**Kick-off: piezo XY scanning stage for vacuum**

Our microscopy customers want to scan a sample over a tenth of a millimetre while a beam passes through it. They need a piezo-driven XY nanopositioning stage with an open middle that works inside a vacuum chamber. We expect to build 50 a year. This is a premium product: performance comes before cost, but the volume won't pay for special tooling.

**Performance**
- Travel: 100 µm in X and in Y, anywhere from 15 to 40 °C.
- Holds a position to 5 nm under closed-loop control.
- Platform turns less than 50 µrad in its plane over the travel.
- First resonance above 350 Hz without a sample.
- Carries a sample and holder of 20 N, stage level.
- Duty: 10 scan lines a second, 8 hours a working day, for five years.

**Size**
- Clear square opening of at least 45 mm, right through.
- At most 110 x 110 mm, and 35 mm high with its connector.
- At most 700 g.

**It must fit**
- Base plate: four M4 cap screws on a 90 mm square. The opening may sit up to 5 mm off the centre of that square in X and Y.
- Sample holder: four M2.5 screws on a 63 mm square, and two 2 mm pins at opposite corners of a 57 mm square, both centred on the opening.
- Controller cable: 15-way Micro-D plug to MIL-DTL-83513, with 2-56 jackposts.
- Amplifier: -30 to 150 V.

**Environment and service**
- Vacuum down to 10⁻⁶ mbar; baked at 80 °C, switched off.
- No grease, and no trapped air.
- We must be able to replace a failed actuator without scrapping the stage.

Processes and suppliers are open.

# The design

## What the scan and the vacuum demand

Friction would spoil 5 nm, and grease is barred, so the platform hangs on bending metal. Ten lines a second, 8 hours a day, 250 days a year for five years make 3.6 × 10⁸ cycles. Aluminium 7075 endures about 159 MPa of alternating stress at that life. I allow a third, 53 MPa.

The 20 N load is mild. The hard demands are 100 µm of travel over 25 K, and 350 Hz with a large hole in the middle.

## One platform between two drives

Nesting an X frame inside a Y frame is the usual way to separate the axes. At the limits, a 110 mm side, a 45 mm opening and a 5 mm offset leave 37.5 mm of wall on the drive sides. A drive 17.5 mm deep and a platform wall of 9.2 mm leave 10.8 mm for the extra moving frame, its leaves and its cuts. That could fit, but one drive would ride on that frame, adding to the moving mass and flexing its leads.

So a single platform moves both ways. One drive pulls it to the left, the other to the back. The platform stands 2.5 mm off centre toward the front and right, which leaves 16.3 mm of frame on the drive sides and 11.3 mm on the sensor sides. The body is 100 mm square and the opening 52 mm.

## Folded leaves at the corners

Frame and platform are one piece of 7075-T6. Steel is 2.8 times as dense and would break the 700 g limit with this piece alone. Four wire cuts, 0.3 mm wide, overlap at the corners and leave an L-shaped leaf in each. One leg bends for X, the other for Y.

Each leaf is 0.42 mm thick and 24.2 mm high, with legs of about 9.55 mm, or 9.05 at the front right to balance the side drag of drives and springs. For ±0.05 mm, a short leg whose ends could not turn would see 3Etd/L² = 3 × 71,700 × 0.42 × 0.05 / 9.05² = 55 MPa. The corner does turn, and I estimate 36 MPa.

Thinner leaves would bend more easily, but their thickness resists yaw, which no sensor reads. Sixteen blind holes from below lighten the platform, and its underside hangs 0.3 mm clear of the base.

## Getting 100 µm from a 22 mm stack

A stack of 7 x 7 x 22 mm grows 34 µm over the amplifier's range. Driving directly would take 65 mm of stack in line with the motion, where the wall is 37.5 mm at most. Levers are needed.

Each drive has two stacks and two mirrored levers moving one centre block, so the sideways arcs of the lever tips cancel. The arms are 3.7 and 28.7 mm, a ratio of 7.8. That is high, as the stack's stiffness at the output falls with its square. After elastic losses I estimate a stroke of 139 µm.

I considered cutting the levers into the aluminium body. Aluminium outgrows the ceramic by about 26.5 × 10⁻⁶/K: × 22 mm × a net gain of 4.1 × 25 K, that shifts the output by 60 µm and leaves 79. Stainless 17-4PH shifts it by 31 µm and leaves 108. The drives are therefore separate steel pieces, which also makes them replaceable.

## Keeping the ceramic in compression

Two springs per drive push the platform back. Each has a rate of 32.3 N/mm and is closed by 3 mm, giving 97 N. Through the lever that is 97 × 7.8 / 49 mm² = 15 MPa on the stack. At full stroke the springs and leaves raise it to about 20 MPa, or 1 kN.

That 1 kN presses on a hinge 0.3 mm thick and 16 mm high: 208 MPa, with about 180 MPa of bending on top. The steel yields near 860 MPa. A 100 µm line swings the hinge by about ±83 MPa, where such steel endures some 500. A crowned cap, bonded only to the stack, cannot pull the ceramic or bend it much.

The output leaves are 0.15 mm thick. Their sway-buckling load is about 90 N, close to the 97 N they carry, so the preload nearly cancels their resistance to the other axis. The platform's own leaves keep them from swaying.

## A seat that cannot rock

At full stroke, lever and spring tip each half of a drive inward with about 1.8 N m. A lip 1.5 mm deep lies on a ledge that starts almost 8 mm inside the foot screw. The screw's 1.2 kN resists with about 9 N m. The foot behind the lip stands 0.2 mm clear, so only the lip seats.

## Reading and stopping the platform

A capacitive probe faces an earthed target on each drive's line of action. The gap opens from 0.15 to 0.25 mm. A dog-point screw stops the platform after 0.08 mm toward the probe, with 0.07 mm left. Toward the drive only the wire cuts stop it, at 0.3 mm, where the short leaves would reach 330 MPa if their corners could not turn, against a yield of 500. Eight small rubber dampers bridge the gap.

## Leads that never flex

All wiring lies on fixed metal. Stack leads run in a covered channel in the underside, where a splice joins the two stacks of each axis in parallel. Probe cables run behind the side and front covers. Probe cores take the end contacts of the socket, and the stacks take contacts near the middle.

## Processes for fifty a year

- **Body:** rough-milled, stress-relieved, finished from six sides, lapped, and wire-cut last, so that no cutter loads the leaves. This needs round pocket corners and a start hole for each cut.
- **Drives:** milled from both faces of aged bar, then wire-cut. Skim passes hold leaves and hinges within 0.003 mm.
- **Small metal pieces:** covers are milled, the tabs and channel cover laser-cut, spring seats and targets turned, thrust caps wire-cut, and springs coiled.
- **Rubber:** knife-cut from strip and tube.
- **Bought:** stacks graded to 5%, probes, socket, jackposts, earth tag and screws.

## Order of assembly

1. Bond the grommets into the body.
2. In a jig that holds each centre block 0.25 mm out, bond the wired stacks with their caps and the spring seats; fit the tab.
3. Lock the platform with feeler strips, put in the springs, feed the leads down and slide in the drive. Foot screws reach 3.6 mm into the frame and the springs close by 3, so the screws catch first. Turn all four down together by half turns.
4. Set the stop screws and pull the feeler strips; fit targets and probes.
5. Wire the socket, make the splices, wash, test and tack the wires.
6. Fit the channel cover, the dampers, and the front and side covers. Cycle, bake and calibrate.

## Check against the brief

| Target | Verdict |
|---|---|
| 100 µm, 15 to 40 °C | To be tested: estimate 108, only 101 with stacks 5% weak. The gain must be measured on a first drive, and the stacks graded closer if it is low |
| 5 nm | To be tested |
| Yaw under 50 µrad | To be tested: estimate 10, or 17 with one leaf 0.003 mm off |
| 350 Hz | To be tested: estimate 430, mostly yaw |
| 20 N | Met: all of it on one leaf gives 20 × 9.55 / 41 mm³ = 4.7 MPa, against a yield of 500 |
| Five years of scanning | To be tested: estimate 50 MPa with both axes at full swing, and 65 locally at the leaf roots, over my 53. But only one axis swings with every line, while the other creeps; alone it gives 36, or 36 × 65 / 50 = 47 locally. Lines across the full diagonal, 141 µm long, would reach the 65 and are not covered. That stays open: the buyer must say whether he needs them, and if so the leaves must be longer |
| Opening 45 mm | Met: 52 |
| 110 x 110 x 35 mm | Met: 100 x 100 x 29.75 over the socket |
| 700 g | Met: 590 |
| Base, holder, plug, amplifier | Met: M4 holes on 90 mm, M2.5 on 63, 2 mm pins on 57; 15 ways with 2-56 posts; stacks for -30 to 150 V; opening 2.5 mm off centre, of 5 allowed |
| Vacuum and bake | To be tested; no grease, screw holes open or vented |
| Replaceable actuator | Met: a drive comes out on four screws once its splice is unsoldered and its leads are cut free of their epoxy tacks; the stage is then recalibrated |
| Premium cost, 50 a year | Not costed; no special moulds or dies |

Short, thick leaves have a price. Vertical stiffness is an estimated 35 N/µm, only about 90 times the guide's stiffness along an axis. The stacks must also stay off while the chamber is pumped or vented, as thin gas sparks over easily. Nothing in the stage enforces this, so the amplifier needs a pressure interlock, which the buyer has yet to be asked for.

design.py (build123d, millimetres) builds the pieces and their assembly, and ends with product, the parts list, where each made piece names the folder of its shop programs. Its other words: bodies: what moves as one, the first standing still; joins: how the copies of a body hold; joints: a tree, each at 0 in the pose drawn; springs: their two ends; order: each copy with the way it comes from, and how far; show: about six seconds of the product at work; flexes: a piece that bends as the hinge; yearly: how many are made in a year; spec: the ratings, loads, sizes and flows of such a product; harnesses: wires and cables with their ends, holds and runs, cut to length; tolerances: datums, sizes and fits that matter, by piece. Part 1 of 2:

FILE: design.py
"""Piezo XY nanopositioning stage for vacuum: 100 x 100 um of travel round a square aperture.

Frame, platform and four folded leaves are one wire-cut body. A lever drive in the left side pulls the
platform along x, one in the back along y; springs return it, and two capacitive probes read it.
"""
from math import cos, radians, sin, tan

from build123d import *


# Frame and platform. A "reach" counts from the platform's centre, a "depth" from the face that is cut.
SIDE, CORNER, EDGE = 100, 3, 0.3
HEIGHT, RIM_Z, LEDGE_Z, FLOOR_Z, MID_Z = 25.5, 25.2, 24.8, 24.5, 12.5
CX, CY = 2.5, -2.5  # the platform stands off centre, away from the drives
PLATFORM, APERTURE, APERTURE_R = 70.4, 52, 5
RECESS, RECESS_R, MOAT, MOAT_R, BAY = 85, 8, 76.4, 2, 8
UNDER_Z = 0.3  # platform and leaves hang clear of the base
LIGHT_BORES, LIGHT_DEPTH = [(5, 7), (6, 24.5)], 20  # (diameter, place along a side): they lighten the platform from below
NOTCH_Y, NOTCH_W, NOTCH_DEPTH = 32.25, 14.5, 1.5
BOLT_PITCH, BOLT_D, BOLT_HEAD_D = 90, 4.5, 7.5  # base face: four ISO 4762 M4
BOLT_HEAD_DEPTH = 4.2
HOLDER_PITCH, PIN_PITCH, PIN_D = 63, 57, 2  # platform face: four M2.5, two pin holes 2 H7
TOP_THREAD, PIN_DEPTH, PIN_DRILL = 5, 5, 1.9  # drilled through; a screw may enter any of them by 5
UNC2, UNC2_PITCH = 2.184, 25.4 / 56  # 2-56 UNC
CORE = {1.6: 1.25, UNC2: 1.75, 2.5: 2.05, 3: 2.5}  # tap drills
POINT = tan(radians(31)) / 2  # length of a drill's point, in diameters

# Wire-cut guide
TRAVEL = 0.1  # each axis, out of a stroke of 0.14 from -30 to 150 V: the rest covers weak stacks and warmth
KERF, WIRE_R = 0.3, 0.13  # the shop's finest cut
LEAF, LEAF_ROOT = 0.42, 26.1  # the leaves hold the platform against yaw
LEAF_TRIM = 0.5  # the front right leaf is shorter, to balance the side drag of drives and springs
INNER_CUT = (PLATFORM + KERF) / 2
OUTER_CUT = INNER_CUT + KERF + LEAF
LEAF_FACES, FLEXURE_BAND = (INNER_CUT + KERF / 2, OUTER_CUT - KERF / 2), 0.003  # the wire skims every leaf and hinge
LUG_AT, LUG_W, LUG_REACH, LUG_CORNER, LUG_HOLE_REACH = 10.5, 6.4, 41.2, 1, 38.5
START_D, START_AT, START_REACH = 1.6, 3.2, 36.2
WINDOW_AT, WINDOW_L, WINDOW_W, WINDOW_REACH = 19.5, 7, 1.8, 36.2
DAMPER_L, DAMPER_TOP = 6.7, 24.9
DAMPER_H, DAMPER_T = 1.2, 2

# Drive: u runs along the side, v up from its middle
DRIVE_L, DRIVE_H, DRIVE_R, PLAY = 80, 18, 2.75, 0.25
FOOT_U, BLOCK_V, SCREW_HOLE, HEAD_D, HEAD_DEPTH = 33.5, 5.3, 2.7, 6, 2.5
DIMPLE_U, DIMPLE_V, DIMPLE_D, DIMPLE_DEPTH = 38.2, (4.3, -6.2), 1.8, 0.3
SEAM_U, SEAM_DEPTH = 5.05, 1.2
TAB_L, TAB_H, TAB_R, TAB_T, TAB_PLAY, TAB_SCREW_U = 22.3, 5.5, 1.85, 1, 0.15, -8.4
TAB_HOLE, TAB_SINK, TAB_HEAD = 2.2, 3.6, 3  # countersink for ISO 2009 M1.6
TAB_RELIEF, TAB_RELIEF_L, TAB_RELIEF_H = 0.45, 13.4, 6.1  # the block moves under the tab
LIP_DEPTH, FOOT_DEPTH, ROOT_DEPTH, TIP_DEPTH, NOSE_DEPTH = 1.5, 10.7, 15.1, 17, 17.5
FOOT_L, ROOT_L, TIP_L, NOSE_W = 76, 62, 46.5, 4.4
# Behind its lip each end of a drive is narrower. The lip seats on a ledge that reaches well inside the foot screw,
# so that the pull of the levers cannot rock it.
FOOT_H, FOOT_GAP, SHOULDER_U, SHOULDER_L, SHOULDER_R = 16, 0.2, 25, 2, 5.5
LUG_ROOM_L, LUG_ROOM_H, LUG_ROOM_DEPTH = 4.5, 2.7, 12.2  # keeps the lever off a screw in the lug above it
# A stack is bonded into its room while a jig holds the block 0.25 out, which the springs take back: the jig sets
# the zero, at the output. The cap is ground to a slip fit, and the glue on the anchor takes up what is left.
STACK, STACK_L, ANCHOR_U, STACK_DEPTH, BOND = 7, 22, 4.7, 6.6, 0.02
CAP_T, CAP_R, CAP_SLOPE = 1.8, 4, 15  # its crown rolls on the lever unbonded, so that nothing can pull the ceramic
STACK_ROOM, ANCHOR_BAY, CAP_BAY, BAY_L, STACK_R = 7.6, 10.2, 9.2, 4.5, 1.55  # the room widens to a bay at each end
STACK_LEDGE, STACK_CLEAR, STACK_ENTRY = 2.5, 0.3, 0.15  # the fixed end of the stack lies on a ledge
SOLDER_AT, SOLDER_D, SOLDER_H = 2.3, 1.6, 0.9
# The leads are potted into a hole in the fixed side plate, and trail in a groove as the drive slides in.
EXIT_D, EXIT_DEPTH, EXIT_GROOVE, GROOVE_DEPTH = 2.4, 8.6, 3, 4.8
HINGE_T, HINGE_L, ARM_TOP = 0.3, 0.8, 0.7
LINK_T, LINK_FROM, LINK_TO = 0.15, 4.2, 14.5  # output leaf, so thin that its load cancels its side drag
SHORT_ARM, PIVOT_U = 3.7, 31.3  # lever ratio 7.8, net gain 4.1
LINK_U = NOSE_W / 2 + KERF + LINK_T / 2
STACK_U = ANCHOR_U + BOND
SOLDER_U = STACK_U + SOLDER_AT
CAP_U = STACK_U + STACK_L + BOND
ARM_U = CAP_U + CAP_T
PIVOT_DEPTH = STACK_DEPTH + SHORT_ARM
STACK_FLOOR = STACK_DEPTH - STACK / 2 - STACK_CLEAR
SEAT_DEPTH = STACK_DEPTH + STACK / 2 + STACK_CLEAR
SPLIT_DEPTH = SEAT_DEPTH + 2 * KERF  # the cut between side plate and lever
POCKET_H, POCKET_R = DRIVE_H + 2 * PLAY, DRIVE_R + PLAY
LIP_U = (DRIVE_L + FOOT_L) / 4
FOOT_FLOOR, ROOT_FLOOR = FOOT_DEPTH + FOOT_GAP, ROOT_DEPTH + KERF
DRIVE_POCKETS = [(DRIVE_L + 2 * PLAY, POCKET_H, LIP_DEPTH), (FOOT_L + 2 * PLAY, FOOT_H + 2 * PLAY, FOOT_FLOOR),
                 (ROOT_L + 2 * PLAY, FOOT_H + 2 * PLAY, ROOT_FLOOR), (2 * SHOULDER_U + POCKET_R, POCKET_H, ROOT_FLOOR),
                 (TIP_L + 1.5, POCKET_H, NOSE_DEPTH)]
FOOT_THREAD, FOOT_DRILL, BLOCK_THREAD, BLOCK_DRILL = 4.3, 5, 6.1, 6.9  # the foot holes end short of the guide's cut

# Preload: 97 N a spring, which the lever turns into 15 MPa in the stack. The springs close by less than
# the screws reach, so all four screws of a drive catch before the springs touch.
SPRING_U, SPRING_D, SPRING_WIRE, SPRING_COILS, SPRING_FREE = 14.5, 8, 1.5, 5, 16.5
SEAT_D, SEAT_T, PILOT_D, PILOT_H = 10.4, 1, 4.8, 1.5
SEAT_ROOMS = [(11, SPLIT_DEPTH), (10.5, SEAT_DEPTH)]  # clear of the lever, located in the side plate
SPRING_FLOOR = 24.9
SPRING_HOLES = [(9, SPRING_FLOOR - SPRING_WIRE), (8.3, SPRING_FLOOR)]  # only the end coil is located
SPRING_L = SPRING_FLOOR - SEAT_DEPTH - SEAT_T

# Covers, and the wiring spaces behind them as (u, v, length, height); the front one has a bay for the y probe's loop
COVER_H, COVER_R, COVER_T, COVER_END, COVER_V = 18.2, 2.85, 1.5, 3.1, 5.8
COVER_HOLE, COVER_SINK, COVER_HEAD, FRONT_SCREWS = 3.1, 5.5, 4.7, 74  # countersinks for ISO 7046 M2.5
SIDE_SCREWS, SIDE_COVER_U = 60, -6.5
COVER_THREAD, COVER_DRILL = 5.4, 6.2
FRONT_SPACES, SIDE_SPACES, SPACE_DEPTH = [(0, -1, 66, 14.5), (-20, 0, 18, 16.5)], [(-11, 0, 44, 12)], 5
VENT_D, DRIVE_VENT, FRONT_VENT, SIDE_VENT = 1.6, 14.5, 8, 7  # depths at which vents meet the screw holes
BLOCK_VENT_D, BLOCK_VENT_REACH = 1.8, 27.8
EARTH_V, EARTH_CLEAR = 5, 3.4

# Capacitive sensors, in line with the drives
PROBE_D, PROBE_L, PROBE_PLAY, PROBE_GAP, PROBE_BORE = 8, 9, 0.02, 0.15, 12.2
EAR_V, EAR_W, EAR_T, EAR_SEAT, EAR_DEPTH = 6.6, 4.8, 1.5, 6.5, 6  # the probe's ear is screwed to a seat that sets the gap
EAR_THREAD, EAR_DRILL = 4.6, 5.4  # these holes end in the guide's cut
OUTLET_D, OUTLET_L, OUTLET_DEPTH = 2, 5, 3.7  # its cable leaves sideways, along the wiring space
STOP_GAP, STOP_L, DOG_D, DOG_L = 0.08, 6, 2, 1.5  # the platform meets a stop screw before the probe
TARGET_D, TARGET_T, TARGET_HOLE, TARGET_REACH = 7.6, 6, 7.7, 30.1
CLAMP_REACH, CLAMP_L, TARGET_VENT_REACH = 33, 8, 29.7  # a set screw bites into each bonded target and earths it
TARGET_DEPTH = SIDE / 2 - CX - TARGET_REACH
PROBE_DEPTH = TARGET_DEPTH - TARGET_T - PROBE_GAP
STOP_DEPTH = SIDE / 2 - CX - OUTER_CUT + KERF / 2 - STOP_GAP

# Micro-D socket, 15 ways, MIL-DTL-83513
SOCKET_X, SOCKET_Y, POST_PITCH, POST_D, POST_H, POST_STUD = 18, -44.8, 18.16, 3.5, 4.9, 5.6
FLANGE_L, FLANGE_W, FLANGE_T, FLANGE_R = 23.7, 7.6, 2.4, 1.5
NEST_L, NEST_W, NEST_R = 24.7, 8, 1.65
SHELL_L, SHELL_W, SHELL_H, SHELL_R, SHELL_WALL = 14, 6.3, 4.95, 2.2, 0.55
CONTACT_PITCH, CONTACT_ROWS, CONTACT_H = 1.27, 1.1, 3.8
REAR_L, REAR_W, REAR_H, CUP_H, WELL_L, WELL_Z = 13.9, 6.8, 3.6, 2.5, 14.3, 11
POST_THREAD, POST_DRILL = 4, 4.8
FLANGE_Z = LEDGE_Z - FLANGE_T
CUP_Z = FLANGE_Z - REAR_H - CUP_H

# A covered channel in the underside takes the stacks' leads, as twisted pairs in three lanes. It is deeper across the
# two corners, where the splices lie. A bore across the front right corner takes the x probe's cable.
CHANNEL_W, CHANNEL_DEPTH, SPLICE_DEPTH, CHANNEL_INSET, LANE = 5, 2.45, 3.45, 6.8, 1.6
RISER_X, RISER_Y, RISER_D, RISER_DEPTH = -24, -45.2, 4.1, 9.5  # up into the front wiring space
DROP_DEPTH = 8  # a like hole under each stack lets its leads down, and gives them room to bend
CHANNEL_AT = SIDE / 2 - CHANNEL_INSET
STACK_CHANNEL = [(10.5, CHANNEL_AT), (-33.6, CHANNEL_AT), (-CHANNEL_AT, 33.6), (-CHANNEL_AT, -35.3),
                 (-33.3, RISER_Y), (RISER_X, RISER_Y)]
SPLICE_BAYS = {"X": STACK_CHANNEL[3:], "Y": STACK_CHANNEL[1:3]}
LID_W, LID_T, LID_EAR, LID_SCREW_U, REBATE_W, REBATE_Z = 6.6, 0.8, 4.2, 24, 7, 0.95
LID_HOLE, LID_THREAD, LID_DRILL = 2.4, 3, 6.5  # the tapped holes are countersunk, as the heads reach through the cover
PASSAGE, PASSAGE_D = [(34.3, -47.2), (47.2, -34.3)], 3
GROMMET_D, GROMMET_BORE, GROMMET_H = 4, 3, 0.8  # lines each of the five holes into the channel
TAG_D, TAG_T, TAG_W, TAG_EYE, TAG_EYE_AT, TAG_V = 4.8, 0.3, 2.5, 1.2, 8.75, -5.2  # M2.5 tag that earths the body

# Wiring: PTFE on silver-plated copper. Joints are soldered and washed free of flux, cups and splices sleeved in PVDF;
# holds are dabs of vacuum epoxy. All of it lies on the frame and the fixed side plates, so nothing flexes
LEAD, TAIL, EARTH_LEAD, CABLE_D = "AWG32 PTFE 600 V", "AWG34 PTFE", "AWG26 PTFE green-yellow", 1.2
STACK_AMPS, PROBE_AMPS = 0.15, 0.001  # a stack at its full swing and 100 Hz
POLES, CORES = [("+", "red"), ("-", "black")], [("sense", "white"), ("guard", "blue"), ("screen", "grey")]
# One wire to a cup. Each probe's core takes an end of the socket; the controller's plug puts the
# empty contacts next to it on guard (2, 7) and on earth (3, 6)
STACK_CONTACTS = {"X": (4, 11), "Y": (5, 13)}
PROBE_CONTACTS, EARTH_CONTACT = {"X": (1, 9, 10), "Y": (8, 15, 14)}, 12

# Where the wires are bent and tacked, as u or (u, v) on their side
LEAD_DEPTH, LEAD_STARTS = 6, [(4.3, 0), (-3.9, -0.25)]  # (v, slope) at which each pole's lead leaves its solder dot
ROUND_STACK = (LEAD_STARTS[0][0], -3.1)  # the red lead turns at these v
POT_V, POT_ASIDE, LANE_CHANGE, TACK_U = -6.5, 0.6, 8, 24
LANE_Z, SPLICE_Z = (REBATE_Z + CHANNEL_DEPTH) / 2, (REBATE_Z + SPLICE_DEPTH) / 2
SPLICE_L, SPLICE_ASIDE = 16, 1.2
RISER_LEAN, RISER_TACK, RISER_FOOT_Z = 1.2, 4.5, 2.6
PAIRS_V, PAIRS_TOP, LAY_DEPTH, PAIRS_TACKS = -7.4, -1, 4.2, (8, -14)
EARTH_BENDS = [(17.5, -1.8), (24.5, -1.8)]
X_BOW, X_STRIP = (-17, -3.3), (25.5, 0)  # the bow lets the x probe leave its bore
PASSAGE_TACK, PASSAGE_TURN = 29.5, 34.4  # its cable is held at both mouths of the bore, and bends only past their edges
LOOP_U, LOOP_V, LOOP_R, LOOP_RISE = -20, 0.85, 6.7, 36  # the y probe's cable turns back in a loop, which is its spare length
Y_LIFT, Y_TACKS, Y_BEND = -7.4, [(-12.7, 3.85), (-7, LOOP_V - LOOP_R)], (1.3, LOOP_V - LOOP_R)
Y_STRIP, Y_RISE = (7.2, -2.4), 30

# The four sides, seen from outside: x is u, y is v, z points out
FRONT = Plane((CX, -SIDE / 2, MID_Z), (1, 0, 0), (0, -1, 0))
RIGHT = Plane((SIDE / 2, CY, MID_Z), (0, 1, 0), (1, 0, 0))
BACK = Plane((CX, SIDE / 2, MID_Z), (-1, 0, 0), (0, 1, 0))
LEFT = Plane((-SIDE / 2, CY, MID_Z), (0, -1, 0), (-1, 0, 0))
DRIVE_SIDES, PROBE_SIDES = (LEFT, BACK), (RIGHT, FRONT)
FLIP = Rot(180, 0, 0)
BOTH = (-1, 1)


def on(side, u=0, v=0, depth=0):
    return side.location * Pos(u, v, -depth)


def spot(side, u=0, v=0, depth=0):
    return tuple(round(c, 3) for c in on(side, u, v, depth).position)


def grid(length, width, u=0, v=0):
    return [(u + a * length / 2, v + b * width / 2) for a in BOTH for b in (a, -a)]


def about_platform(at, reach):
    """One place on each side: left and right at y = at, front and back at x = -at."""
    return [p for s in BOTH for p in ((CX + s * reach, CY + at), (CX - at, CY + s * reach))]


BOLTS = grid(BOLT_PITCH, BOLT_PITCH)
HOLDER_HOLES = grid(HOLDER_PITCH, HOLDER_PITCH, CX, CY)
PIN_HOLES = [(CX + s * PIN_PITCH / 2, CY + s * PIN_PITCH / 2) for s in BOTH]
LUG_HOLES = about_platform(LUG_AT, LUG_HOLE_REACH)
START_HOLES = about_platform(-START_AT, START_REACH)
LIGHT_HOLES = [(d, [p for s in BOTH for p in about_platform(s * at, (APERTURE + PLATFORM) / 4)]) for d, at in LIGHT_BORES]
CLAMP_HOLES = [(CX + CLAMP_REACH, CY), (CX, CY - CLAMP_REACH)]
TARGET_VENTS = [(CX + TARGET_VENT_REACH, CY), (CX, CY - TARGET_VENT_REACH)]
BLOCK_VENTS = [(CX - BLOCK_VENT_REACH, CY), (CX, CY + BLOCK_VENT_REACH)]
WINDOWS = [(*p, 0) for p in grid(2 * WINDOW_AT, 2 * WINDOW_REACH, CX, CY)]
WINDOWS += [(*p, 90) for p in grid(2 * WINDOW_REACH, 2 * WINDOW_AT, CX, CY)]
POSTS = [(SOCKET_X + s * POST_PITCH / 2, SOCKET_Y) for s in BOTH]
CONTACTS = [(((count - 1) / 2 - n) * CONTACT_PITCH, row * CONTACT_ROWS / 2)  # 1 to 8 at the back, then 9 to 15, from the right
            for count, row in ((8, 1), (7, -1)) for n in range(count)]
STACK_ROOMS = [(end - start, width, (s * (start + end) / 2, 0), floor) for s in BOTH for start, end, width, floor in (
    (ANCHOR_U + STACK_LEDGE, ARM_U, STACK_ROOM, STACK_FLOOR),
    (ANCHOR_U, ANCHOR_U + BAY_L, ANCHOR_BAY, STACK_DEPTH - STACK / 2 - BOND),
    (ARM_U - BAY_L, ARM_U, CAP_BAY, STACK_FLOOR),
    (ARM_U - BAY_L, ARM_U + STACK_ENTRY, CAP_BAY, STACK_DEPTH + ARM_TOP))]
LUG_ROOMS = [(LUG_ROOM_L, 2 * LUG_ROOM_H, (s * LUG_AT, DRIVE_H / 2), LUG_ROOM_DEPTH) for s in BOTH]
EXITS = [(s * SOLDER_U, -DRIVE_H / 2) for s in BOTH]
FOOT_HOLES = [(s * FOOT_U, 0) for s in BOTH]
BLOCK_HOLES = [(0, s * BLOCK_V) for s in BOTH]
DIMPLES = [(s * DIMPLE_U, s * v) for s in BOTH for v in DIMPLE_V]
SPRINGS = [(s * SPRING_U, 0) for s in BOTH]
COVERS = [(FRONT, 0, FRONT_SCREWS, FRONT_SPACES, FRONT_VENT), (RIGHT, SIDE_COVER_U, SIDE_SCREWS, SIDE_SPACES, SIDE_VENT)]
DRIVE_VENTS = [spot(side, u, 0, DRIVE_VENT)[:2] for side in DRIVE_SIDES for u, _ in FOOT_HOLES]
COVER_VENTS = [spot(side, u + s * span / 2, 0, vent)[:2] for side, u, span, _, vent in COVERS for s in BOTH]
EARTH_L = WINDOW_REACH - WINDOW_W / 2 - APERTURE / 2
EARTH_HOLES = [(RIGHT, WINDOW_AT, -EARTH_V, (SIDE - APERTURE) / 2 - CX - EARTH_L),
               (BACK, -WINDOW_AT, EARTH_V, NOSE_DEPTH)]
TAG_HOLE = (FRONT, WINDOW_AT, TAG_V, SPACE_DEPTH)  # vents into a damper window
DROPS = [spot(side, u, 0, DROP_DEPTH)[:2] for side in DRIVE_SIDES for u, _ in EXITS]
RISERS = [*DROPS, STACK_CHANNEL[-1]]
LID_EARS = [[spot(side, u, 0, CHANNEL_INSET + out)[:2] for out in (0, LID_EAR)]
            for side, u in ((BACK, 0), (BACK, LID_SCREW_U), (LEFT, -LID_SCREW_U), (LEFT, LID_SCREW_U))]
LID_PATHS = [[*STACK_CHANNEL[:-1], (STACK_CHANNEL[-1][0] + LID_EAR, STACK_CHANNEL[-1][1])], *LID_EARS]
LID_SCREWS = [path[-1] for path in LID_PATHS]
CHANNEL_STEPS = [(LID_PATHS, REBATE_W, REBATE_Z), ([STACK_CHANNEL], CHANNEL_W, CHANNEL_DEPTH),
                 (SPLICE_BAYS.values(), CHANNEL_W, SPLICE_DEPTH)]


def guide_cuts():
    """Four wire paths. They overlap at each corner, and the wall left between them is a folded leaf."""
    half = [(-LUG_W / 2, OUTER_CUT), (-LUG_W / 2, LUG_REACH - LUG_CORNER), (LUG_CORNER - LUG_W / 2, LUG_REACH)]
    lug = half + [(-a, r) for a, r in reversed(half)]
    outer = [(-OUTER_CUT, OUTER_CUT)]
    inner = [(-INNER_CUT, INNER_CUT), (-WINDOW_AT, INNER_CUT), (-WINDOW_AT, OUTER_CUT)]

    def path(end, lug_at, first, last):
        middle = end + [(a + lug_at, r) for a, r in lug] + [(-a, r) for a, r in reversed(end)]
        return [(middle[0][0], LEAF_ROOT + first * LEAF_TRIM), *middle, (middle[-1][0], LEAF_ROOT + last * LEAF_TRIM)]

    return [cut for s in BOTH for cut in ([(CX + s * r, CY + a) for a, r in path(outer, LUG_AT, s > 0, False)],
                                          [(CX + a, CY + s * r) for a, r in path(inner, -LUG_AT, False, s < 0)])]


def drive_outlines():
    """Outline, as anticlockwise corners (u, v, radius), and depth of a drive's lip, feet, lever roots and lever tips."""
    def outline(length, narrow):
        quarter = [(length / 2, (FOOT_H if narrow else DRIVE_H) / 2, DRIVE_R)]
        quarter += [(SHOULDER_U, FOOT_H / 2, SHOULDER_R), (SHOULDER_U - SHOULDER_L, DRIVE_H / 2, 0)] * narrow
        half = [(u, -v, r) for u, v, r in reversed(quarter)] + quarter
        *corners, first = half + [(-u, -v, r) for u, v, r in half]
        return [first, *corners]

    return [(outline(DRIVE_L, False), LIP_DEPTH), (outline(FOOT_L, True), FOOT_DEPTH),
            (outline(ROOT_L, True), ROOT_DEPTH), (outline(TIP_L, False), TIP_DEPTH)]


def lever_cuts():
    """A drive's wire paths as (u, depth), and the gaps beside its hinges as (u, depth from, depth to)."""
    k = KERF / 2
    arm_face, arm_top, arm_back = ARM_U - k, STACK_DEPTH - ARM_TOP - k, PIVOT_U + HINGE_L / 2 - k
    inside, outside = LINK_U - LINK_T / 2 - k, LINK_U + LINK_T / 2 + k
    paths = [[(inside, NOSE_DEPTH + 1), (inside, LINK_FROM)],
             [(SEAM_U, -1), (SEAM_U, SEAM_DEPTH), (outside, LINK_FROM), (outside, LINK_TO)],
             [(outside, SPLIT_DEPTH), (SPRING_U + SEAT_D / 2, SPLIT_DEPTH), (arm_face - BAY_L, STACK_DEPTH + SHORT_ARM / 2),
              (arm_face, STACK_DEPTH + ARM_TOP + k), (arm_face, arm_top), (arm_back - ARM_TOP, arm_top),
              (arm_back, STACK_DEPTH), (arm_back, PIVOT_DEPTH - KERF)]]
    gaps = [(PIVOT_U, PIVOT_DEPTH - HINGE_T / 2 - KERF, PIVOT_DEPTH - HINGE_T / 2), (PIVOT_U, PIVOT_DEPTH + HINGE_T / 2, TIP_DEPTH)]
    return ([[(s * u, d) for u, d in path] for s in BOTH for path in paths],
            [(s * u, a, b) for s in BOTH for u, a, b in gaps])


def slots(paths, width):
    for path in paths:
        for a, b in zip(path, path[1:]):
            SlotCenterPoint((Vector(a) + Vector(b)) / 2, b, width)


def rod(d, length, mode=Mode.ADD):
    """A cylinder up from the origin, or down if its length is negative."""
    Cylinder(d / 2, abs(length), align=(Align.CENTER, Align.CENTER, Align.MIN if length > 0 else Align.MAX), mode=mode)


def holes(places, d, depth, point=False, mouth=0):
    down = (Align.CENTER, Align.CENTER, Align.MAX)
    with Locations(*places):
        rod(d, -depth, Mode.SUBTRACT)
        if mouth:
            Cone(d / 2, d / 2 + mouth, mouth, align=down, mode=Mode.SUBTRACT)
        if point:
            with Locations((0, 0, -depth)):
                Cone(0, d / 2, POINT * d, align=down, mode=Mode.SUBTRACT)


def tapped(places, d, thread, depth, point=True, mouth=0):
    holes(places, CORE[d], depth, point)
    holes(places, d, thread, mouth=mouth)


def from_above(points, z):
    return [Pos(x, y, z) for x, y in points]


def from_below(points, z=0):
    return [Pos(x, y, z) * FLIP for x, y in points]


def pocket(place, length, width, radius, depth):
    with BuildSketch(Plane(place)) as outline:
        RectangleRounded(length, width, radius)
    extrude(outline.sketch, -depth, mode=Mode.SUBTRACT)


def make_body():
    with BuildPart() as body:
        with BuildSketch() as outline:
            Rectangle(SIDE, SIDE)
            chamfer(outline.vertices(), CORNER)
        extrude(amount=RIM_Z)
        chamfer(body.edges().filter_by(Plane.XY), EDGE)
        with Locations((SIDE / 2, NOTCH_Y, MID_Z)):
            Box(2 * NOTCH_DEPTH, NOTCH_W, 2 * HEIGHT, mode=Mode.SUBTRACT)

        # Stepped recess, platform and aperture
        pocket(Pos(CX, CY, RIM_Z), RECESS, RECESS, RECESS_R, RIM_Z - LEDGE_Z)
        pocket(Pos(CX, CY, RIM_Z), MOAT, MOAT, MOAT_R, RIM_Z - FLOOR_Z)
        pocket(Pos(CX, CY + LUG_AT, RIM_Z), RECESS, BAY, MOAT_R, RIM_Z - FLOOR_Z)
        pocket(Pos(CX - LUG_AT, CY, RIM_Z), BAY, RECESS, MOAT_R, RIM_Z - FLOOR_Z)
        with Locations((CX, CY, (FLOOR_Z + HEIGHT) / 2)):
            Box(PLATFORM, PLATFORM, HEIGHT - FLOOR_Z)
        pocket(Pos(CX, CY, HEIGHT), APERTURE, APERTURE, APERTURE_R, HEIGHT)
        pocket(Pos(CX, CY, UNDER_Z), RECESS, RECESS, RECESS_R, UNDER_Z)
        _, underside, *_, top = body.faces().filter_by(Plane.XY).sort_by(Axis.Z)
        chamfer([*top.edges(), *underside.inner_wires()[0].edges()], EDGE)

        # Mounting holes, wire start holes and vents
        holes(from_above(BOLTS, RIM_Z), BOLT_D, RIM_Z)
        holes(from_above(BOLTS, RIM_Z), BOLT_HEAD_D, BOLT_HEAD_DEPTH, mouth=EDGE)
        tapped(from_above(HOLDER_HOLES, HEIGHT) + from_above(LUG_HOLES, FLOOR_Z), 2.5, TOP_THREAD, HEIGHT, mouth=EDGE)
        holes(from_above(PIN_HOLES, HEIGHT), PIN_DRILL, HEIGHT)
        holes(from_above(PIN_HOLES, HEIGHT), PIN_D, PIN_DEPTH, mouth=EDGE / 2)
        holes(from_above(START_HOLES, FLOOR_Z), START_D, FLOOR_Z)
        holes(from_above(DRIVE_VENTS, LEDGE_Z), VENT_D, LEDGE_Z - MID_Z)
        holes(from_above(COVER_VENTS, LEDGE_Z), VENT_D, LEDGE_Z - MID_Z - COVER_V, point=True)

        # Underside: lightening holes, lower vents, the targets' set screws, and the lead channel with its cover's seat
        for d, points in LIGHT_HOLES:
            holes(from_below(points), d, LIGHT_DEPTH, point=True)
        holes(from_below(COVER_VENTS), VENT_D, MID_Z - COVER_V, point=True)
        holes(from_below(TARGET_VENTS), VENT_D, MID_Z - 1, point=True)
        holes(from_below(BLOCK_VENTS), BLOCK_VENT_D, MID_Z + BLOCK_V, point=True)
        holes(from_below(CLAMP_HOLES), 3, MID_Z)
        holes(from_below(RISERS), RISER_D, RISER_DEPTH, point=True)
        tapped(from_below(LID_SCREWS, REBATE_Z), 1.6, LID_THREAD, LID_DRILL, mouth=EDGE)
        for paths, width, depth in CHANNEL_STEPS:
            with BuildSketch():
                slots(paths, width)
            extrude(amount=depth, mode=Mode.SUBTRACT)

        # Seat of the socket
        for length, floor in ((NEST_L, FLANGE_Z), (WELL_L, WELL_Z)):
            pocket(Pos(SOCKET_X, SOCKET_Y, RIM_Z), length, NEST_W, NEST_R, RIM_Z - floor)
        tapped(from_above(POSTS, FLANGE_Z), UNC2, POST_THREAD, POST_DRILL)

        for side in DRIVE_SIDES:
            for length, height, depth in DRIVE_POCKETS:
                pocket(on(side), length, height, POCKET_R, depth)
            tapped([on(side, *p, FOOT_FLOOR) for p in FOOT_HOLES], 2.5, FOOT_THREAD, FOOT_DRILL, point=False)
            tapped([on(side, *p, NOSE_DEPTH) for p in BLOCK_HOLES], 2.5, BLOCK_THREAD, BLOCK_DRILL)
            for d, depth in SPRING_HOLES:
                holes([on(side, *p) for p in SPRINGS], d, depth)

        for side, u, span, spaces, _ in COVERS:
            pocket(on(side, u), span + 2 * COVER_END + POCKET_H - COVER_H, POCKET_H, POCKET_R, COVER_T)
            for *at, length, height in spaces:
                pocket(on(side, *at), length, height, POCKET_R, SPACE_DEPTH)
            tapped([on(side, *p, COVER_T) for p in grid(span, 2 * COVER_V, u)], 2.5, COVER_THREAD, COVER_DRILL)
            holes([on(side)], TARGET_HOLE, TARGET_DEPTH)
            holes([on(side)], PROBE_D, PROBE_BORE)
            pocket(on(side), EAR_SEAT, POCKET_H, POCKET_R, EAR_DEPTH)
            for size, v in ((2.5, EAR_V), (3, -EAR_V)):
                tapped([on(side, 0, v, EAR_DEPTH)], size, EAR_THREAD, EAR_DRILL, point=False)
        mouth, end = (Vector(*p, MID_Z) for p in PASSAGE)
        holes([Plane(mouth, z_dir=mouth - end)], PASSAGE_D, (mouth - end).length)

        tapped([on(*TAG_HOLE)], 2.5, COVER_THREAD, COVER_DRILL)
        for side, u, v, depth in EARTH_HOLES:
            holes([on(side, u, v)], EARTH_CLEAR, depth)
            holes([on(side, u, v, depth)], 3, EARTH_L + 1)

        # Wire cuts and damper windows
        with BuildSketch():
            slots(guide_cuts(), KERF)
            with Locations(*[Location((x, y), turn) for x, y, turn in WINDOWS]):
                RectangleRounded(WINDOW_L, WINDOW_W, WIRE_R)
        extrude(amount=HEIGHT, mode=Mode.SUBTRACT)
    return body.part


def make_drive():
    """Two fixed side plates, two levers behind them, and the centre block; its outer face is z = 0."""
    paths, gaps = lever_cuts()
    with BuildPart() as drive:
        for corners, depth in drive_outlines():
            with BuildSketch() as outline:
                Polygon(*[(u, v) for u, v, _ in corners], align=None)
                for u, v, radius in corners:
                    if radius:
                        fillet(outline.vertices().sort_by_distance((u, v))[0], radius)
            extrude(amount=-depth)
        Box(NOSE_W, DRIVE_H, NOSE_DEPTH, align=(Align.CENTER, Align.CENTER, Align.MAX))

        # Outer face
        holes(from_above(FOOT_HOLES + BLOCK_HOLES, 0), SCREW_HOLE, NOSE_DEPTH)
        holes(from_above(FOOT_HOLES, 0), HEAD_D, HEAD_DEPTH, mouth=EDGE / 2)
        holes(from_above(BLOCK_HOLES, 0), HEAD_D, HEAD_DEPTH)
        holes(from_above(DIMPLES, 0), DIMPLE_D, DIMPLE_DEPTH)
        pocket(Pos(), TAB_L + 2 * TAB_PLAY, TAB_H + 2 * TAB_PLAY, TAB_R + TAB_PLAY, TAB_T)
        pocket(Pos(), TAB_RELIEF_L, TAB_RELIEF_H, TAB_R + TAB_PLAY, TAB_T + TAB_RELIEF)
        holes([Pos(TAB_SCREW_U, 0)], 1.6, STACK_DEPTH)

        # From the inside: rooms for stacks and lug screws, the leads' way out and the spring seats
        for length, width, at, floor in STACK_ROOMS + LUG_ROOMS:
            pocket(*from_below([at], -NOSE_DEPTH), length, width, STACK_R, NOSE_DEPTH - floor)
        holes([Location((*at, -EXIT_DEPTH), (90, 0, 0)) for at in EXITS], EXIT_D, DRIVE_H / 2)
        holes(from_below(EXITS, -NOSE_DEPTH), EXIT_GROOVE, NOSE_DEPTH - GROOVE_DEPTH)
        for d, floor in SEAT_ROOMS:
            holes(from_below(SPRINGS, -NOSE_DEPTH), d, NOSE_DEPTH - floor)

        # Wire cuts that free block, output leaves and levers
        with BuildSketch(Plane((0, 0, 0), (1, 0, 0), (0, 1, 0))):
            slots(paths, KERF)
            for u, near, far in gaps:
                with Locations((u, (near + far) / 2)):
                    RectangleRounded(HINGE_L, far - near, WIRE_R)
        extrude(amount=DRIVE_H, both=True, mode=Mode.SUBTRACT)
    return drive.part


def cover(span):
    with BuildPart() as plate:
        with BuildSketch():
            RectangleRounded(span + 2 * COVER_END, COVER_H, COVER_R)
        extrude(amount=-COVER_T)
        with GridLocations(span, 2 * COVER_V, 2, 2):
            CounterSinkHole(COVER_HOLE / 2, COVER_SINK / 2, counter_sink_angle=90)
    return plate.part


def make_front_cover():
    return cover(FRONT_SCREWS)


def make_side_cover():
    return cover(SIDE_SCREWS)


def make_tab():
    with BuildPart() as tab:
        with BuildSketch():
            RectangleRounded(TAB_L, TAB_H, TAB_R)
        extrude(amount=-TAB_T)
        with Locations((TAB_SCREW_U, 0)):
            CounterSinkHole(TAB_HOLE / 2, TAB_SINK / 2, counter_sink_angle=90)
    return tab.part


def make_channel_cover():
    with BuildPart() as lid:
        with BuildSketch():
            slots(LID_PATHS, LID_W)
        extrude(amount=LID_T)
        with Locations(*from_below(LID_SCREWS)):
            CounterSinkHole(LID_HOLE / 2, TAB_SINK / 2, counter_sink_angle=90)
    return lid.part


def cap_section():
    """A roof as (height, across); rounding its ridge brings it down to the cap's thickness."""
    ridge = CAP_T + CAP_R * (1 / cos(radians(CAP_SLOPE)) - 1)
    eaves = ridge - STACK / 2 * tan(radians(CAP_SLOPE))
    return [(0, -STACK / 2), (eaves, -STACK / 2), (ridge, 0), (eaves, STACK / 2), (0, STACK / 2)]


def make_thrust_cap():
    with BuildPart() as cap:
        with BuildSketch(Plane.XZ) as section:
            Polygon(*cap_section(), align=None)
            fillet(section.vertices().sort_by(Axis.X)[-1], CAP_R)
        extrude(amount=STACK / 2, both=True)
    return cap.part


def make_spring_seat():
    with BuildPart() as seat:
        rod(SEAT_D, SEAT_T)
        rod(PILOT_D, SEAT_T + PILOT_H)
        chamfer(seat.edges().sort_by(Axis.Z)[-1], EDGE)
    return seat.part


def make_preload_spring():
    with BuildPart() as spring:
        rod(SPRING_D, SPRING_L)
        Hole(SPRING_D / 2 - SPRING_WIRE)
    return spring.part


def make_sensor_target():
    with BuildPart() as target:
        rod(TARGET_D, TARGET_T)
        chamfer(target.edges().sort_by(Axis.Z)[0], EDGE)
    return target.part


def make_damper():
    with BuildPart() as damper:
        Box(DAMPER_L, DAMPER_H, DAMPER_T)
    return damper.part


def make_edge_grommet():
    with BuildPart() as grommet:
        rod(GROMMET_D, -GROMMET_H)
        Hole(GROMMET_BORE / 2)
    return grommet.part


def make_earth_tag():
    with BuildPart() as tag:
        with BuildSketch():
            Circle(TAG_D / 2)
            slots([[(0, 0), (TAG_EYE_AT, 0)]], TAG_W)
            Circle(SCREW_HOLE / 2, mode=Mode.SUBTRACT)
            with Locations((TAG_EYE_AT, 0)):
                Circle(TAG_EYE / 2, mode=Mode.SUBTRACT)
        extrude(amount=TAG_T)
    return tag.part


def make_piezo_stack():
    with BuildPart() as stack:
        Box(STACK_L, STACK, STACK, align=(Align.MIN, Align.CENTER, Align.CENTER))
        with Locations((SOLDER_AT, 0)):
            Cylinder(SOLDER_D / 2, STACK + 2 * SOLDER_H, rotation=(90, 0, 0))
    return stack.part


def make_probe():
    with BuildPart() as probe:
        rod(PROBE_D - PROBE_PLAY, PROBE_L)
        chamfer(probe.edges().filter_by(GeomType.CIRCLE), EDGE)
        with BuildSketch():  # the gap between electrode and guard ring
            Circle(2.4)
            Circle(2.2, mode=Mode.SUBTRACT)
        extrude(amount=EDGE, mode=Mode.SUBTRACT)
        with BuildSketch(Plane.XY.offset(PROBE_DEPTH - EAR_DEPTH)):
            slots([[(0, 0), (0, EAR_V)]], EAR_W)
            with Locations((0, EAR_V)):
                Circle(SCREW_HOLE / 2, mode=Mode.SUBTRACT)
        extrude(amount=EAR_T)
        with Locations(Location((0, 0, PROBE_DEPTH - OUTLET_DEPTH), (0, -90, 0))):
            rod(OUTLET_D, OUTLET_L)
    return probe.part


def make_socket():
    with BuildPart() as socket:
        with BuildSketch():
            RectangleRounded(FLANGE_L, FLANGE_W, FLANGE_R)
            with GridLocations(POST_PITCH, 0, 2, 1):
                Circle(1.2, mode=Mode.SUBTRACT)
        extrude(amount=FLANGE_T)
        with BuildSketch():
            RectangleRounded(REAR_L, REAR_W, FLANGE_R)
        extrude(amount=-REAR_H)
        with BuildSketch(Plane.XY.offset(FLANGE_T)) as shell:
            Trapezoid(SHELL_L + 2 * SHELL_R * (tan(radians(50)) - 1), SHELL_W, 80, rotation=180)
            fillet(shell.vertices(), SHELL_R)
            offset(amount=-SHELL_WALL, mode=Mode.SUBTRACT)
        extrude(amount=SHELL_H)
        chamfer(socket.edges().group_by(Axis.Z)[-1], EDGE / 2)
        with Locations(*from_above(CONTACTS, FLANGE_T)):
            rod(0.9, CONTACT_H)
            rod(0.55, CONTACT_H, Mode.SUBTRACT)
        with Locations(*from_above(CONTACTS, -REAR_H)):
            rod(0.8, -CUP_H)
    return socket.part


def make_jackpost():
    with BuildPart() as post:
        rod(POST_D, POST_H)
        rod(UNC2, -POST_STUD)
        holes([Pos(0, 0, POST_H)], UNC2, POST_H - 1, mouth=EDGE)
    return post.part


def hex_socket(z, across, depth):
    with BuildSketch(Plane.XY.offset(z)) as key:
        RegularPolygon(across / 2, 6, major_radius=False, rotation=30)
    extrude(key.sketch, -depth, mode=Mode.SUBTRACT)


def cap_screw(length):
    with BuildPart() as screw:  # ISO 4762 M2.5
        rod(4.5, 2.5)
        chamfer(screw.edges().sort_by(Axis.Z)[-1], 0.2)
        rod(2.5, -length)
        hex_socket(2.5, 2, 1.4)
    return screw.part


def make_foot_screw():
    return cap_screw(12)


def make_block_screw():
    return cap_screw(20)


def make_earth_screw():
    return cap_screw(5)


def make_probe_screw():
    return cap_screw(5)


def countersunk_screw(d, length, head, sink, recess):
    with BuildPart() as screw:
        rod(head, (head - sink) / 2)
        with Locations((0, 0, (head - sink) / 2)):
            Cone(d / 2, head / 2, (head - d) / 2, align=(Align.CENTER, Align.CENTER, Align.MAX))
        rod(d, -length)
        for long, wide, deep in recess:
            Box(long, wide, 2 * deep, rotation=(0, 0, -25), mode=Mode.SUBTRACT)
    return screw.part


def make_cover_screw():
    return countersunk_screw(2.5, 6, COVER_HEAD, COVER_SINK, [(2.6, 0.6, 0.9), (0.6, 2.6, 0.9)])  # ISO 7046


def make_tab_screw():
    return countersunk_screw(1.6, 2.5, TAB_HEAD, TAB_SINK, [(0.4, 2 * TAB_HEAD, 0.4)])  # ISO 2009


def make_channel_screw():
    return make_tab_screw()


def make_set_screw():
    with BuildPart() as screw:  # ISO 4026 M3
        rod(3, -CLAMP_L)
        chamfer(screw.edges().sort_by(Axis.Z)[0], 0.35)
        hex_socket(0, 1.5, 1.5)
    return screw.part


def make_stop_screw():
    with BuildPart() as screw:  # ISO 4028 M3
        rod(3, DOG_L - STOP_L)
        rod(DOG_D, -STOP_L)
        hex_socket(0, 1.5, 1.5)
    return screw.part

if __name__ == "__main__":
    drive, stack, seat, spring = make_drive(), make_piezo_stack(), make_spring_seat(), make_preload_spring()
    tab, target, probe, damper, post = make_tab(), make_sensor_target(), make_probe(), make_damper(), make_jackpost()
    foot_screw, block_screw, cover_screw = make_foot_screw(), make_block_screw(), make_cover_screw()
    tab_screw, set_screw, cap, grommet = make_tab_screw(), make_set_screw(), make_thrust_cap(), make_edge_grommet()
    probe_screw, stop_screw, channel_screw = make_probe_screw(), make_stop_screw(), make_channel_screw()
    halves = [on(side) * Rot(0, 0, turn) for side in DRIVE_SIDES for turn in (180, 0)]
    cover_holes = [(side, *p) for side, u, span, *_ in COVERS for p in grid(span, 2 * COVER_V, u)]
    assembly = Compound(children=[
        Location() * make_body(),  # Body-1
        *[on(side) * drive for side in DRIVE_SIDES],  # Drive
        *[half * Pos(STACK_U, 0, -STACK_DEPTH) * stack for half in halves],  # Piezo stack
        *[half * Pos(CAP_U, 0, -STACK_DEPTH) * cap for half in halves],  # Thrust cap
        *[on(side, *p, SEAT_DEPTH) * FLIP * seat for side in DRIVE_SIDES for p in SPRINGS],  # Spring seat
        *[on(side, *p, SPRING_FLOOR) * spring for side in DRIVE_SIDES for p in SPRINGS],  # Preload spring
        *[on(side, *p, HEAD_DEPTH) * foot_screw for side in DRIVE_SIDES for p in FOOT_HOLES],  # Foot screw
        *[on(side, *p, HEAD_DEPTH) * block_screw for side in DRIVE_SIDES for p in BLOCK_HOLES],  # Block screw
        *[on(side) * tab for side in DRIVE_SIDES],  # Tab
        *[on(side, TAB_SCREW_U) * tab_screw for side in DRIVE_SIDES],  # Tab screw
        *[on(side, depth=TARGET_DEPTH) * target for side in PROBE_SIDES],  # Sensor target
        *[place * set_screw for place in from_below(CLAMP_HOLES, MID_Z - TARGET_D / 2 - CLAMP_L)],  # Set screw
        *[on(side, depth=PROBE_DEPTH) * probe for side in PROBE_SIDES],  # Probe
        *[on(side, 0, EAR_V, EAR_DEPTH - EAR_T) * probe_screw for side in PROBE_SIDES],  # Probe screw
        *[on(side, 0, -EAR_V, STOP_DEPTH - STOP_L) * stop_screw for side in PROBE_SIDES],  # Stop screw
        *[Location((x, y, DAMPER_TOP - DAMPER_H / 2), (90, turn, 0)) * damper for x, y, turn in WINDOWS],  # Damper
        *[place * grommet for place in from_below(DROPS, CHANNEL_DEPTH) + from_below(RISERS[-1:], SPLICE_DEPTH)],  # Edge grommet
        Location((0, 0, REBATE_Z - LID_T)) * make_channel_cover(),  # Channel cover-1
        *[place * channel_screw for place in from_below(LID_SCREWS, REBATE_Z - LID_T)],  # Channel screw
        on(*TAG_HOLE) * make_earth_tag(),  # Earth tag-1
        on(*TAG_HOLE) * Pos(0, 0, TAG_T) * make_earth_screw(),  # Earth screw-1
        Location((SOCKET_X, SOCKET_Y, FLANGE_Z)) * make_socket(),  # Socket-1
        *[place * post for place in from_above(POSTS, LEDGE_Z)],  # Jackpost
        on(FRONT) * make_front_cover(),  # Front cover-1
        on(RIGHT, SIDE_COVER_U) * make_side_cover(),  # Side cover-1
        *[on(*hole) * cover_screw for hole in cover_holes],  # Cover screw
    ])


def copies(name, count, group=1):
    return [f"{name}-{count * (group - 1) + n + 1}" for n in range(count)]


def drive_steps(n, side):
    """The four screws go down together, by half turns: each half is then drawn in at both ends, and no leaf is bent."""
    out, inward = list(side.z_dir), list(-side.z_dir)
    return [{"group": f"drive {n}", "steps": [
                {"put": [f"Drive-{n}"]},
                {"put": copies("Piezo stack", 2, n), "from": inward, "travel": 20},
                {"put": copies("Thrust cap", 2, n), "from": inward, "travel": 20},
                {"put": copies("Spring seat", 2, n), "from": inward, "travel": 15},
                {"put": [f"Tab-{n}"], "from": out, "travel": 10},
                {"put": [f"Tab screw-{n}"], "from": out, "travel": 10}]},
            {"put": copies("Preload spring", 2, n), "from": out, "travel": 30},
            {"put": [f"@drive {n}"], "from": out, "travel": 30},
            {"put": copies("Foot screw", 2, n) + copies("Block screw", 2, n), "from": out, "travel": 30}]


def probe_steps(n, side):
    out = list(side.z_dir)
    return [{"put": [f"Stop screw-{n}", f"Sensor target-{n}"], "from": out, "travel": 25},
            {"put": [f"Set screw-{n}"], "from": [0, 0, -1], "travel": 15},
            {"put": [f"Probe-{n}"], "from": out, "travel": 20},
            {"put": [f"Probe screw-{n}"], "from": out, "travel": 15}]


def thread(d, pitch, start, end):
    return [{"male": True, "d": d, "pitch": pitch, "from": [0, 0, -start], "to": [0, 0, -end]}]


WIRED = "Earth screw-1"  # all units are in by this step: splices and tails are soldered, then everything is tacked


def tack(at, along, after=WIRED, copy="Body-1"):
    return {"by": "glue", "on": copy, "at": at, "along": list(along), "after": after}


def run(*via):
    return {"via": via, "dressed": True}


def twisted(*via):
    return {**run(*via), "cover": "twisted"}


def lane(side, u, n):
    """A place in the channel: lane -1 is the outer one, 1 the inner."""
    return spot(side, u, LANE_Z - MID_Z, CHANNEL_INSET + n * LANE)


def in_space(side, *places):
    return [spot(side, *p, LAY_DEPTH) for p in places]


def slope(angle):
    return [cos(radians(angle)), 0, sin(radians(angle))]


def bay(axis):
    """The middle of a splice bay: x runs along it toward the socket, y toward the platform."""
    a, b = (Vector(*p, SPLICE_Z) for p in SPLICE_BAYS[axis][:2])
    return Plane((a + b) / 2, b - a, (0, 0, 1))


def in_bay(axis, end, across=SPLICE_ASIDE):
    return tuple(bay(axis).from_local_coords((end * SPLICE_L / 2, across)))


def splice(axis, way):
    """Puts an axis's two stacks in parallel: a sleeved joint for each pole, staggered under one outer sleeve."""
    return {"by": "splice", "at": in_bay(axis, 0), "along": list(way * bay(axis).x_dir),
            "pins": {"1": in_bay(axis, -0.5), "2": in_bay(axis, 0.5)}, "fitted_in_place": True, "after": WIRED}


def cups(*numbers):
    pins = {str(n): (SOCKET_X + CONTACTS[n - 1][0], SOCKET_Y + CONTACTS[n - 1][1], CUP_Z) for n in numbers}
    return {"on": "Socket-1", "by": "solder", "at": [sum(c) / len(c) for c in zip(*pins.values())], "out": [0, 0, -1], "pins": pins}


def stack_harness(n, axis, side, to_splice):
    """Each red lead goes round the back of its stack to the black one. Both are potted, and go on as a pair."""
    ends, holds, runs, wires = {"splice": splice(axis, -1)}, {}, [], []
    for k, (stack, (hole, _), to_tack) in enumerate(zip(copies("Piezo stack", 2, n), EXITS, (35, 21))):
        u, name, pot, dab = hole - POT_ASIDE, f"stack {k + 1}", f"pot {k + 1}", f"tack {k + 1}"
        for pin, ((pole, colour), (v, lift)) in enumerate(zip(POLES, LEAD_STARTS), 1):
            ends[name + pole] = {"on": stack, "by": "solder", "at": spot(side, u, v, LEAD_DEPTH), "out": list(lift * side.y_dir - side.z_dir)}
            wires.append([axis + pole, f"{name}{pole}.1", f"splice.{pin}", f"{LEAD} {colour}", STACK_AMPS])
        holds[pot] = tack(spot(side, u, POT_V, EXIT_DEPTH), side.y_dir, stack, f"Drive-{n}")
        holds[dab] = tack(lane(side, TACK_U, k), side.x_dir)
        runs += [run(name + "+", 15, *[spot(side, u, v, SPLIT_DEPTH) for v in ROUND_STACK], pot), [name + "-", 3.2, pot],
                 twisted(pot, to_tack, lane(side, u, 1), lane(side, u + LANE_CHANGE, k), dab, to_splice, in_bay(axis, -1), "splice")]
    return {"name": f"{axis} stacks", "after": stack, "ends": ends, "holds": holds, "runs": runs, "wires": wires}


def socket_harness():
    """Soldered to the socket on the bench, then fed down its well and the riser; the y pair passes the x drive in the outer lane."""
    along_floor = [(u, PAIRS_V) for u in (SOCKET_X - CX, *PAIRS_TACKS, RISER_X + RISER_LEAN - CX)]
    top, corner, right, left, riser = in_space(FRONT, (SOCKET_X - CX, PAIRS_TOP), *along_floor)
    return {"name": "Socket leads", "after": "Socket-1",
            "ends": {"socket": cups(*STACK_CONTACTS["X"], *STACK_CONTACTS["Y"], EARTH_CONTACT),
                     **{f"splice {axis}": {**splice(axis, 1), "mates": f"{axis} stacks.splice"} for axis in SPLICE_BAYS},
                     "tag": {"on": "Earth tag-1", "by": "solder", "after": "Earth tag-1", "out": slope(135),
                             "at": spot(FRONT, WINDOW_AT + TAG_EYE_AT, TAG_V, LAY_DEPTH)}},
            "holds": {"front right": tack(right, FRONT.x_dir), "front left": tack(left, FRONT.x_dir),
                      "fork": tack((RISER_X - RISER_TACK, RISER_Y, RISER_FOOT_Z), FRONT.x_dir),
                      **{f"channel {k}": tack(lane(LEFT, u, -1), LEFT.x_dir) for k, u in enumerate((TACK_U, 0, -TACK_U), 1)}},
            "runs": [twisted("socket", 17, top, corner, "front right", 22, "front left",
                             18, riser, (RISER_X - RISER_LEAN, RISER_Y, RISER_FOOT_Z), "fork"),
                     twisted("fork", 11, in_bay("X", 1), "splice X"),
                     twisted("fork", 30, in_bay("X", 1, -LANE), in_bay("X", -1, -LANE), "channel 1",
                             24, "channel 2", 24, "channel 3", 19, in_bay("Y", 1), "splice Y"),
                     run("socket", 17, *in_space(FRONT, *EARTH_BENDS), "tag")],
            "wires": [*[[axis + pole, f"socket.{contact}", f"splice {axis}.{pin}", f"{LEAD} {colour}", 2 * STACK_AMPS]
                        for axis, contacts in STACK_CONTACTS.items()
                        for pin, ((pole, colour), contact) in enumerate(zip(POLES, contacts), 1)],
                      ["Earth", f"socket.{EARTH_CONTACT}", "tag.1", EARTH_LEAD]]}


def probe_harness(n, axis, side, strip, rise, holds, route):
    """The probe's own triaxial cable; where its jacket ends, core, guard and screen go on as sleeved tails."""
    cores = [(f"{axis} {net}", net, colour, contact) for (net, colour), contact in zip(CORES, PROBE_CONTACTS[axis])]
    return {"name": f"{axis} probe", "after": f"Probe screw-{n}",
            "ends": {"probe": {"on": f"Probe-{n}", "by": "lead", "at": spot(side, -OUTLET_L, 0, OUTLET_DEPTH), "out": list(-side.x_dir)},
                     "strip": {"by": "strip", "at": spot(FRONT, *strip, LAY_DEPTH), "along": slope(rise)},
                     "socket": {**cups(*PROBE_CONTACTS[axis]), "after": WIRED}},
            "holds": holds, "runs": [run("probe", *route, "strip"), run("strip", 8, "socket")],
            "cables": [{"kind": "white PTFE triaxial coax", "d": CABLE_D, "from": "probe", "to": "strip",
                        "cores": [[net, pin, pin, colour, PROBE_AMPS] for net, pin, colour, _ in cores]}],
            "wires": [[net, f"strip.{pin}", f"socket.{contact}", f"{TAIL} {colour}", PROBE_AMPS] for net, pin, colour, contact in cores]}


def x_probe_harness():
    bow, first, enter = in_space(RIGHT, X_BOW, (-PASSAGE_TACK, 0), (-PASSAGE_TURN, 0))
    leave, second = in_space(FRONT, (PASSAGE_TURN, 0), (PASSAGE_TACK, 0))
    return probe_harness(1, "X", RIGHT, X_STRIP, 180, {"side": tack(first, RIGHT.x_dir), "front": tack(second, FRONT.x_dir)},
                         [25, bow, "side", 22, enter, leave, "front", 4])


def y_probe_harness():
    first, second, bend = in_space(FRONT, *Y_TACKS, Y_BEND)
    loop = [tuple(Vector(spot(FRONT, LOOP_U, LOOP_V, LAY_DEPTH)) + LOOP_R * Vector(slope(a))) for a in range(90 - LOOP_RISE, 271, 12)]
    return probe_harness(2, "Y", FRONT, Y_STRIP, Y_RISE, {"loop": tack(first, slope(180 - LOOP_RISE)), "front": tack(second, FRONT.x_dir)},
                         [9, spot(FRONT, Y_LIFT, 0, OUTLET_DEPTH), "loop", 42, *loop, "front", 15, bend])


HARNESSES = [stack_harness(1, "X", LEFT, 15), stack_harness(2, "Y", BACK, 18), socket_harness(), x_probe_harness(), y_probe_harness()]
ORDER = [{"put": ["Body-1"]}, {"put": copies("Edge grommet", len(RISERS)), "from": [0, 0, -1], "travel": 10},
         *drive_steps(1, LEFT), *drive_steps(2, BACK), *probe_steps(1, RIGHT), *probe_steps(2, FRONT),
         {"group": "wired socket", "steps": [{"put": ["Socket-1"]}]},
         {"put": ["@wired socket"], "from": [0, 0, 1], "travel": 20},
         {"put": copies("Jackpost", 2), "from": [0, 0, 1], "travel": 15},
         {"put": ["Earth tag-1"], "from": [0, -1, 0], "travel": 10},
         {"put": ["Earth screw-1"], "from": [0, -1, 0], "travel": 15},
         {"put": ["Channel cover-1"], "from": [0, 0, -1], "travel": 10},
         {"put": copies("Channel screw", len(LID_SCREWS)), "from": [0, 0, -1], "travel": 10},
         {"put": copies("Damper", 8), "from": [0, 0, 1], "travel": 15},
         {"put": ["Front cover-1"], "from": [0, -1, 0], "travel": 10},
         {"put": copies("Cover screw", 4), "from": [0, -1, 0], "travel": 15},
         {"put": ["Side cover-1"], "from": [1, 0, 0], "travel": 10},
         {"put": copies("Cover screw", 4, 2), "from": [1, 0, 0], "travel": 15}]
ALL_COPIES = [copy for step in ORDER for each in step.get("steps", [step]) for copy in each["put"] if copy[0] != "@"]

product = {
    "name": "Piezo XY nanopositioning stage",
    "yearly": 50,
    "pieces": {
        "Body": {"folder": "body", "material": "aluminium 7075-T6", "finish": "aluminium"},
        "Drive": {"folder": "drive", "material": "stainless steel 17-4PH", "finish": "stainless steel"},
        "Front cover": {"folder": "front_cover", "material": "aluminium 6061-T6", "finish": "aluminium"},
        "Side cover": {"folder": "side_cover", "material": "aluminium 6061-T6", "finish": "aluminium"},
        "Tab": {"folder": "tab", "material": "stainless steel 304", "finish": "stainless steel"},
        "Channel cover": {"folder": "channel_cover", "material": "aluminium 6061-T6", "finish": "aluminium"},
        "Thrust cap": {"folder": "thrust_cap", "material": "stainless steel 17-4PH", "finish": "stainless steel"},
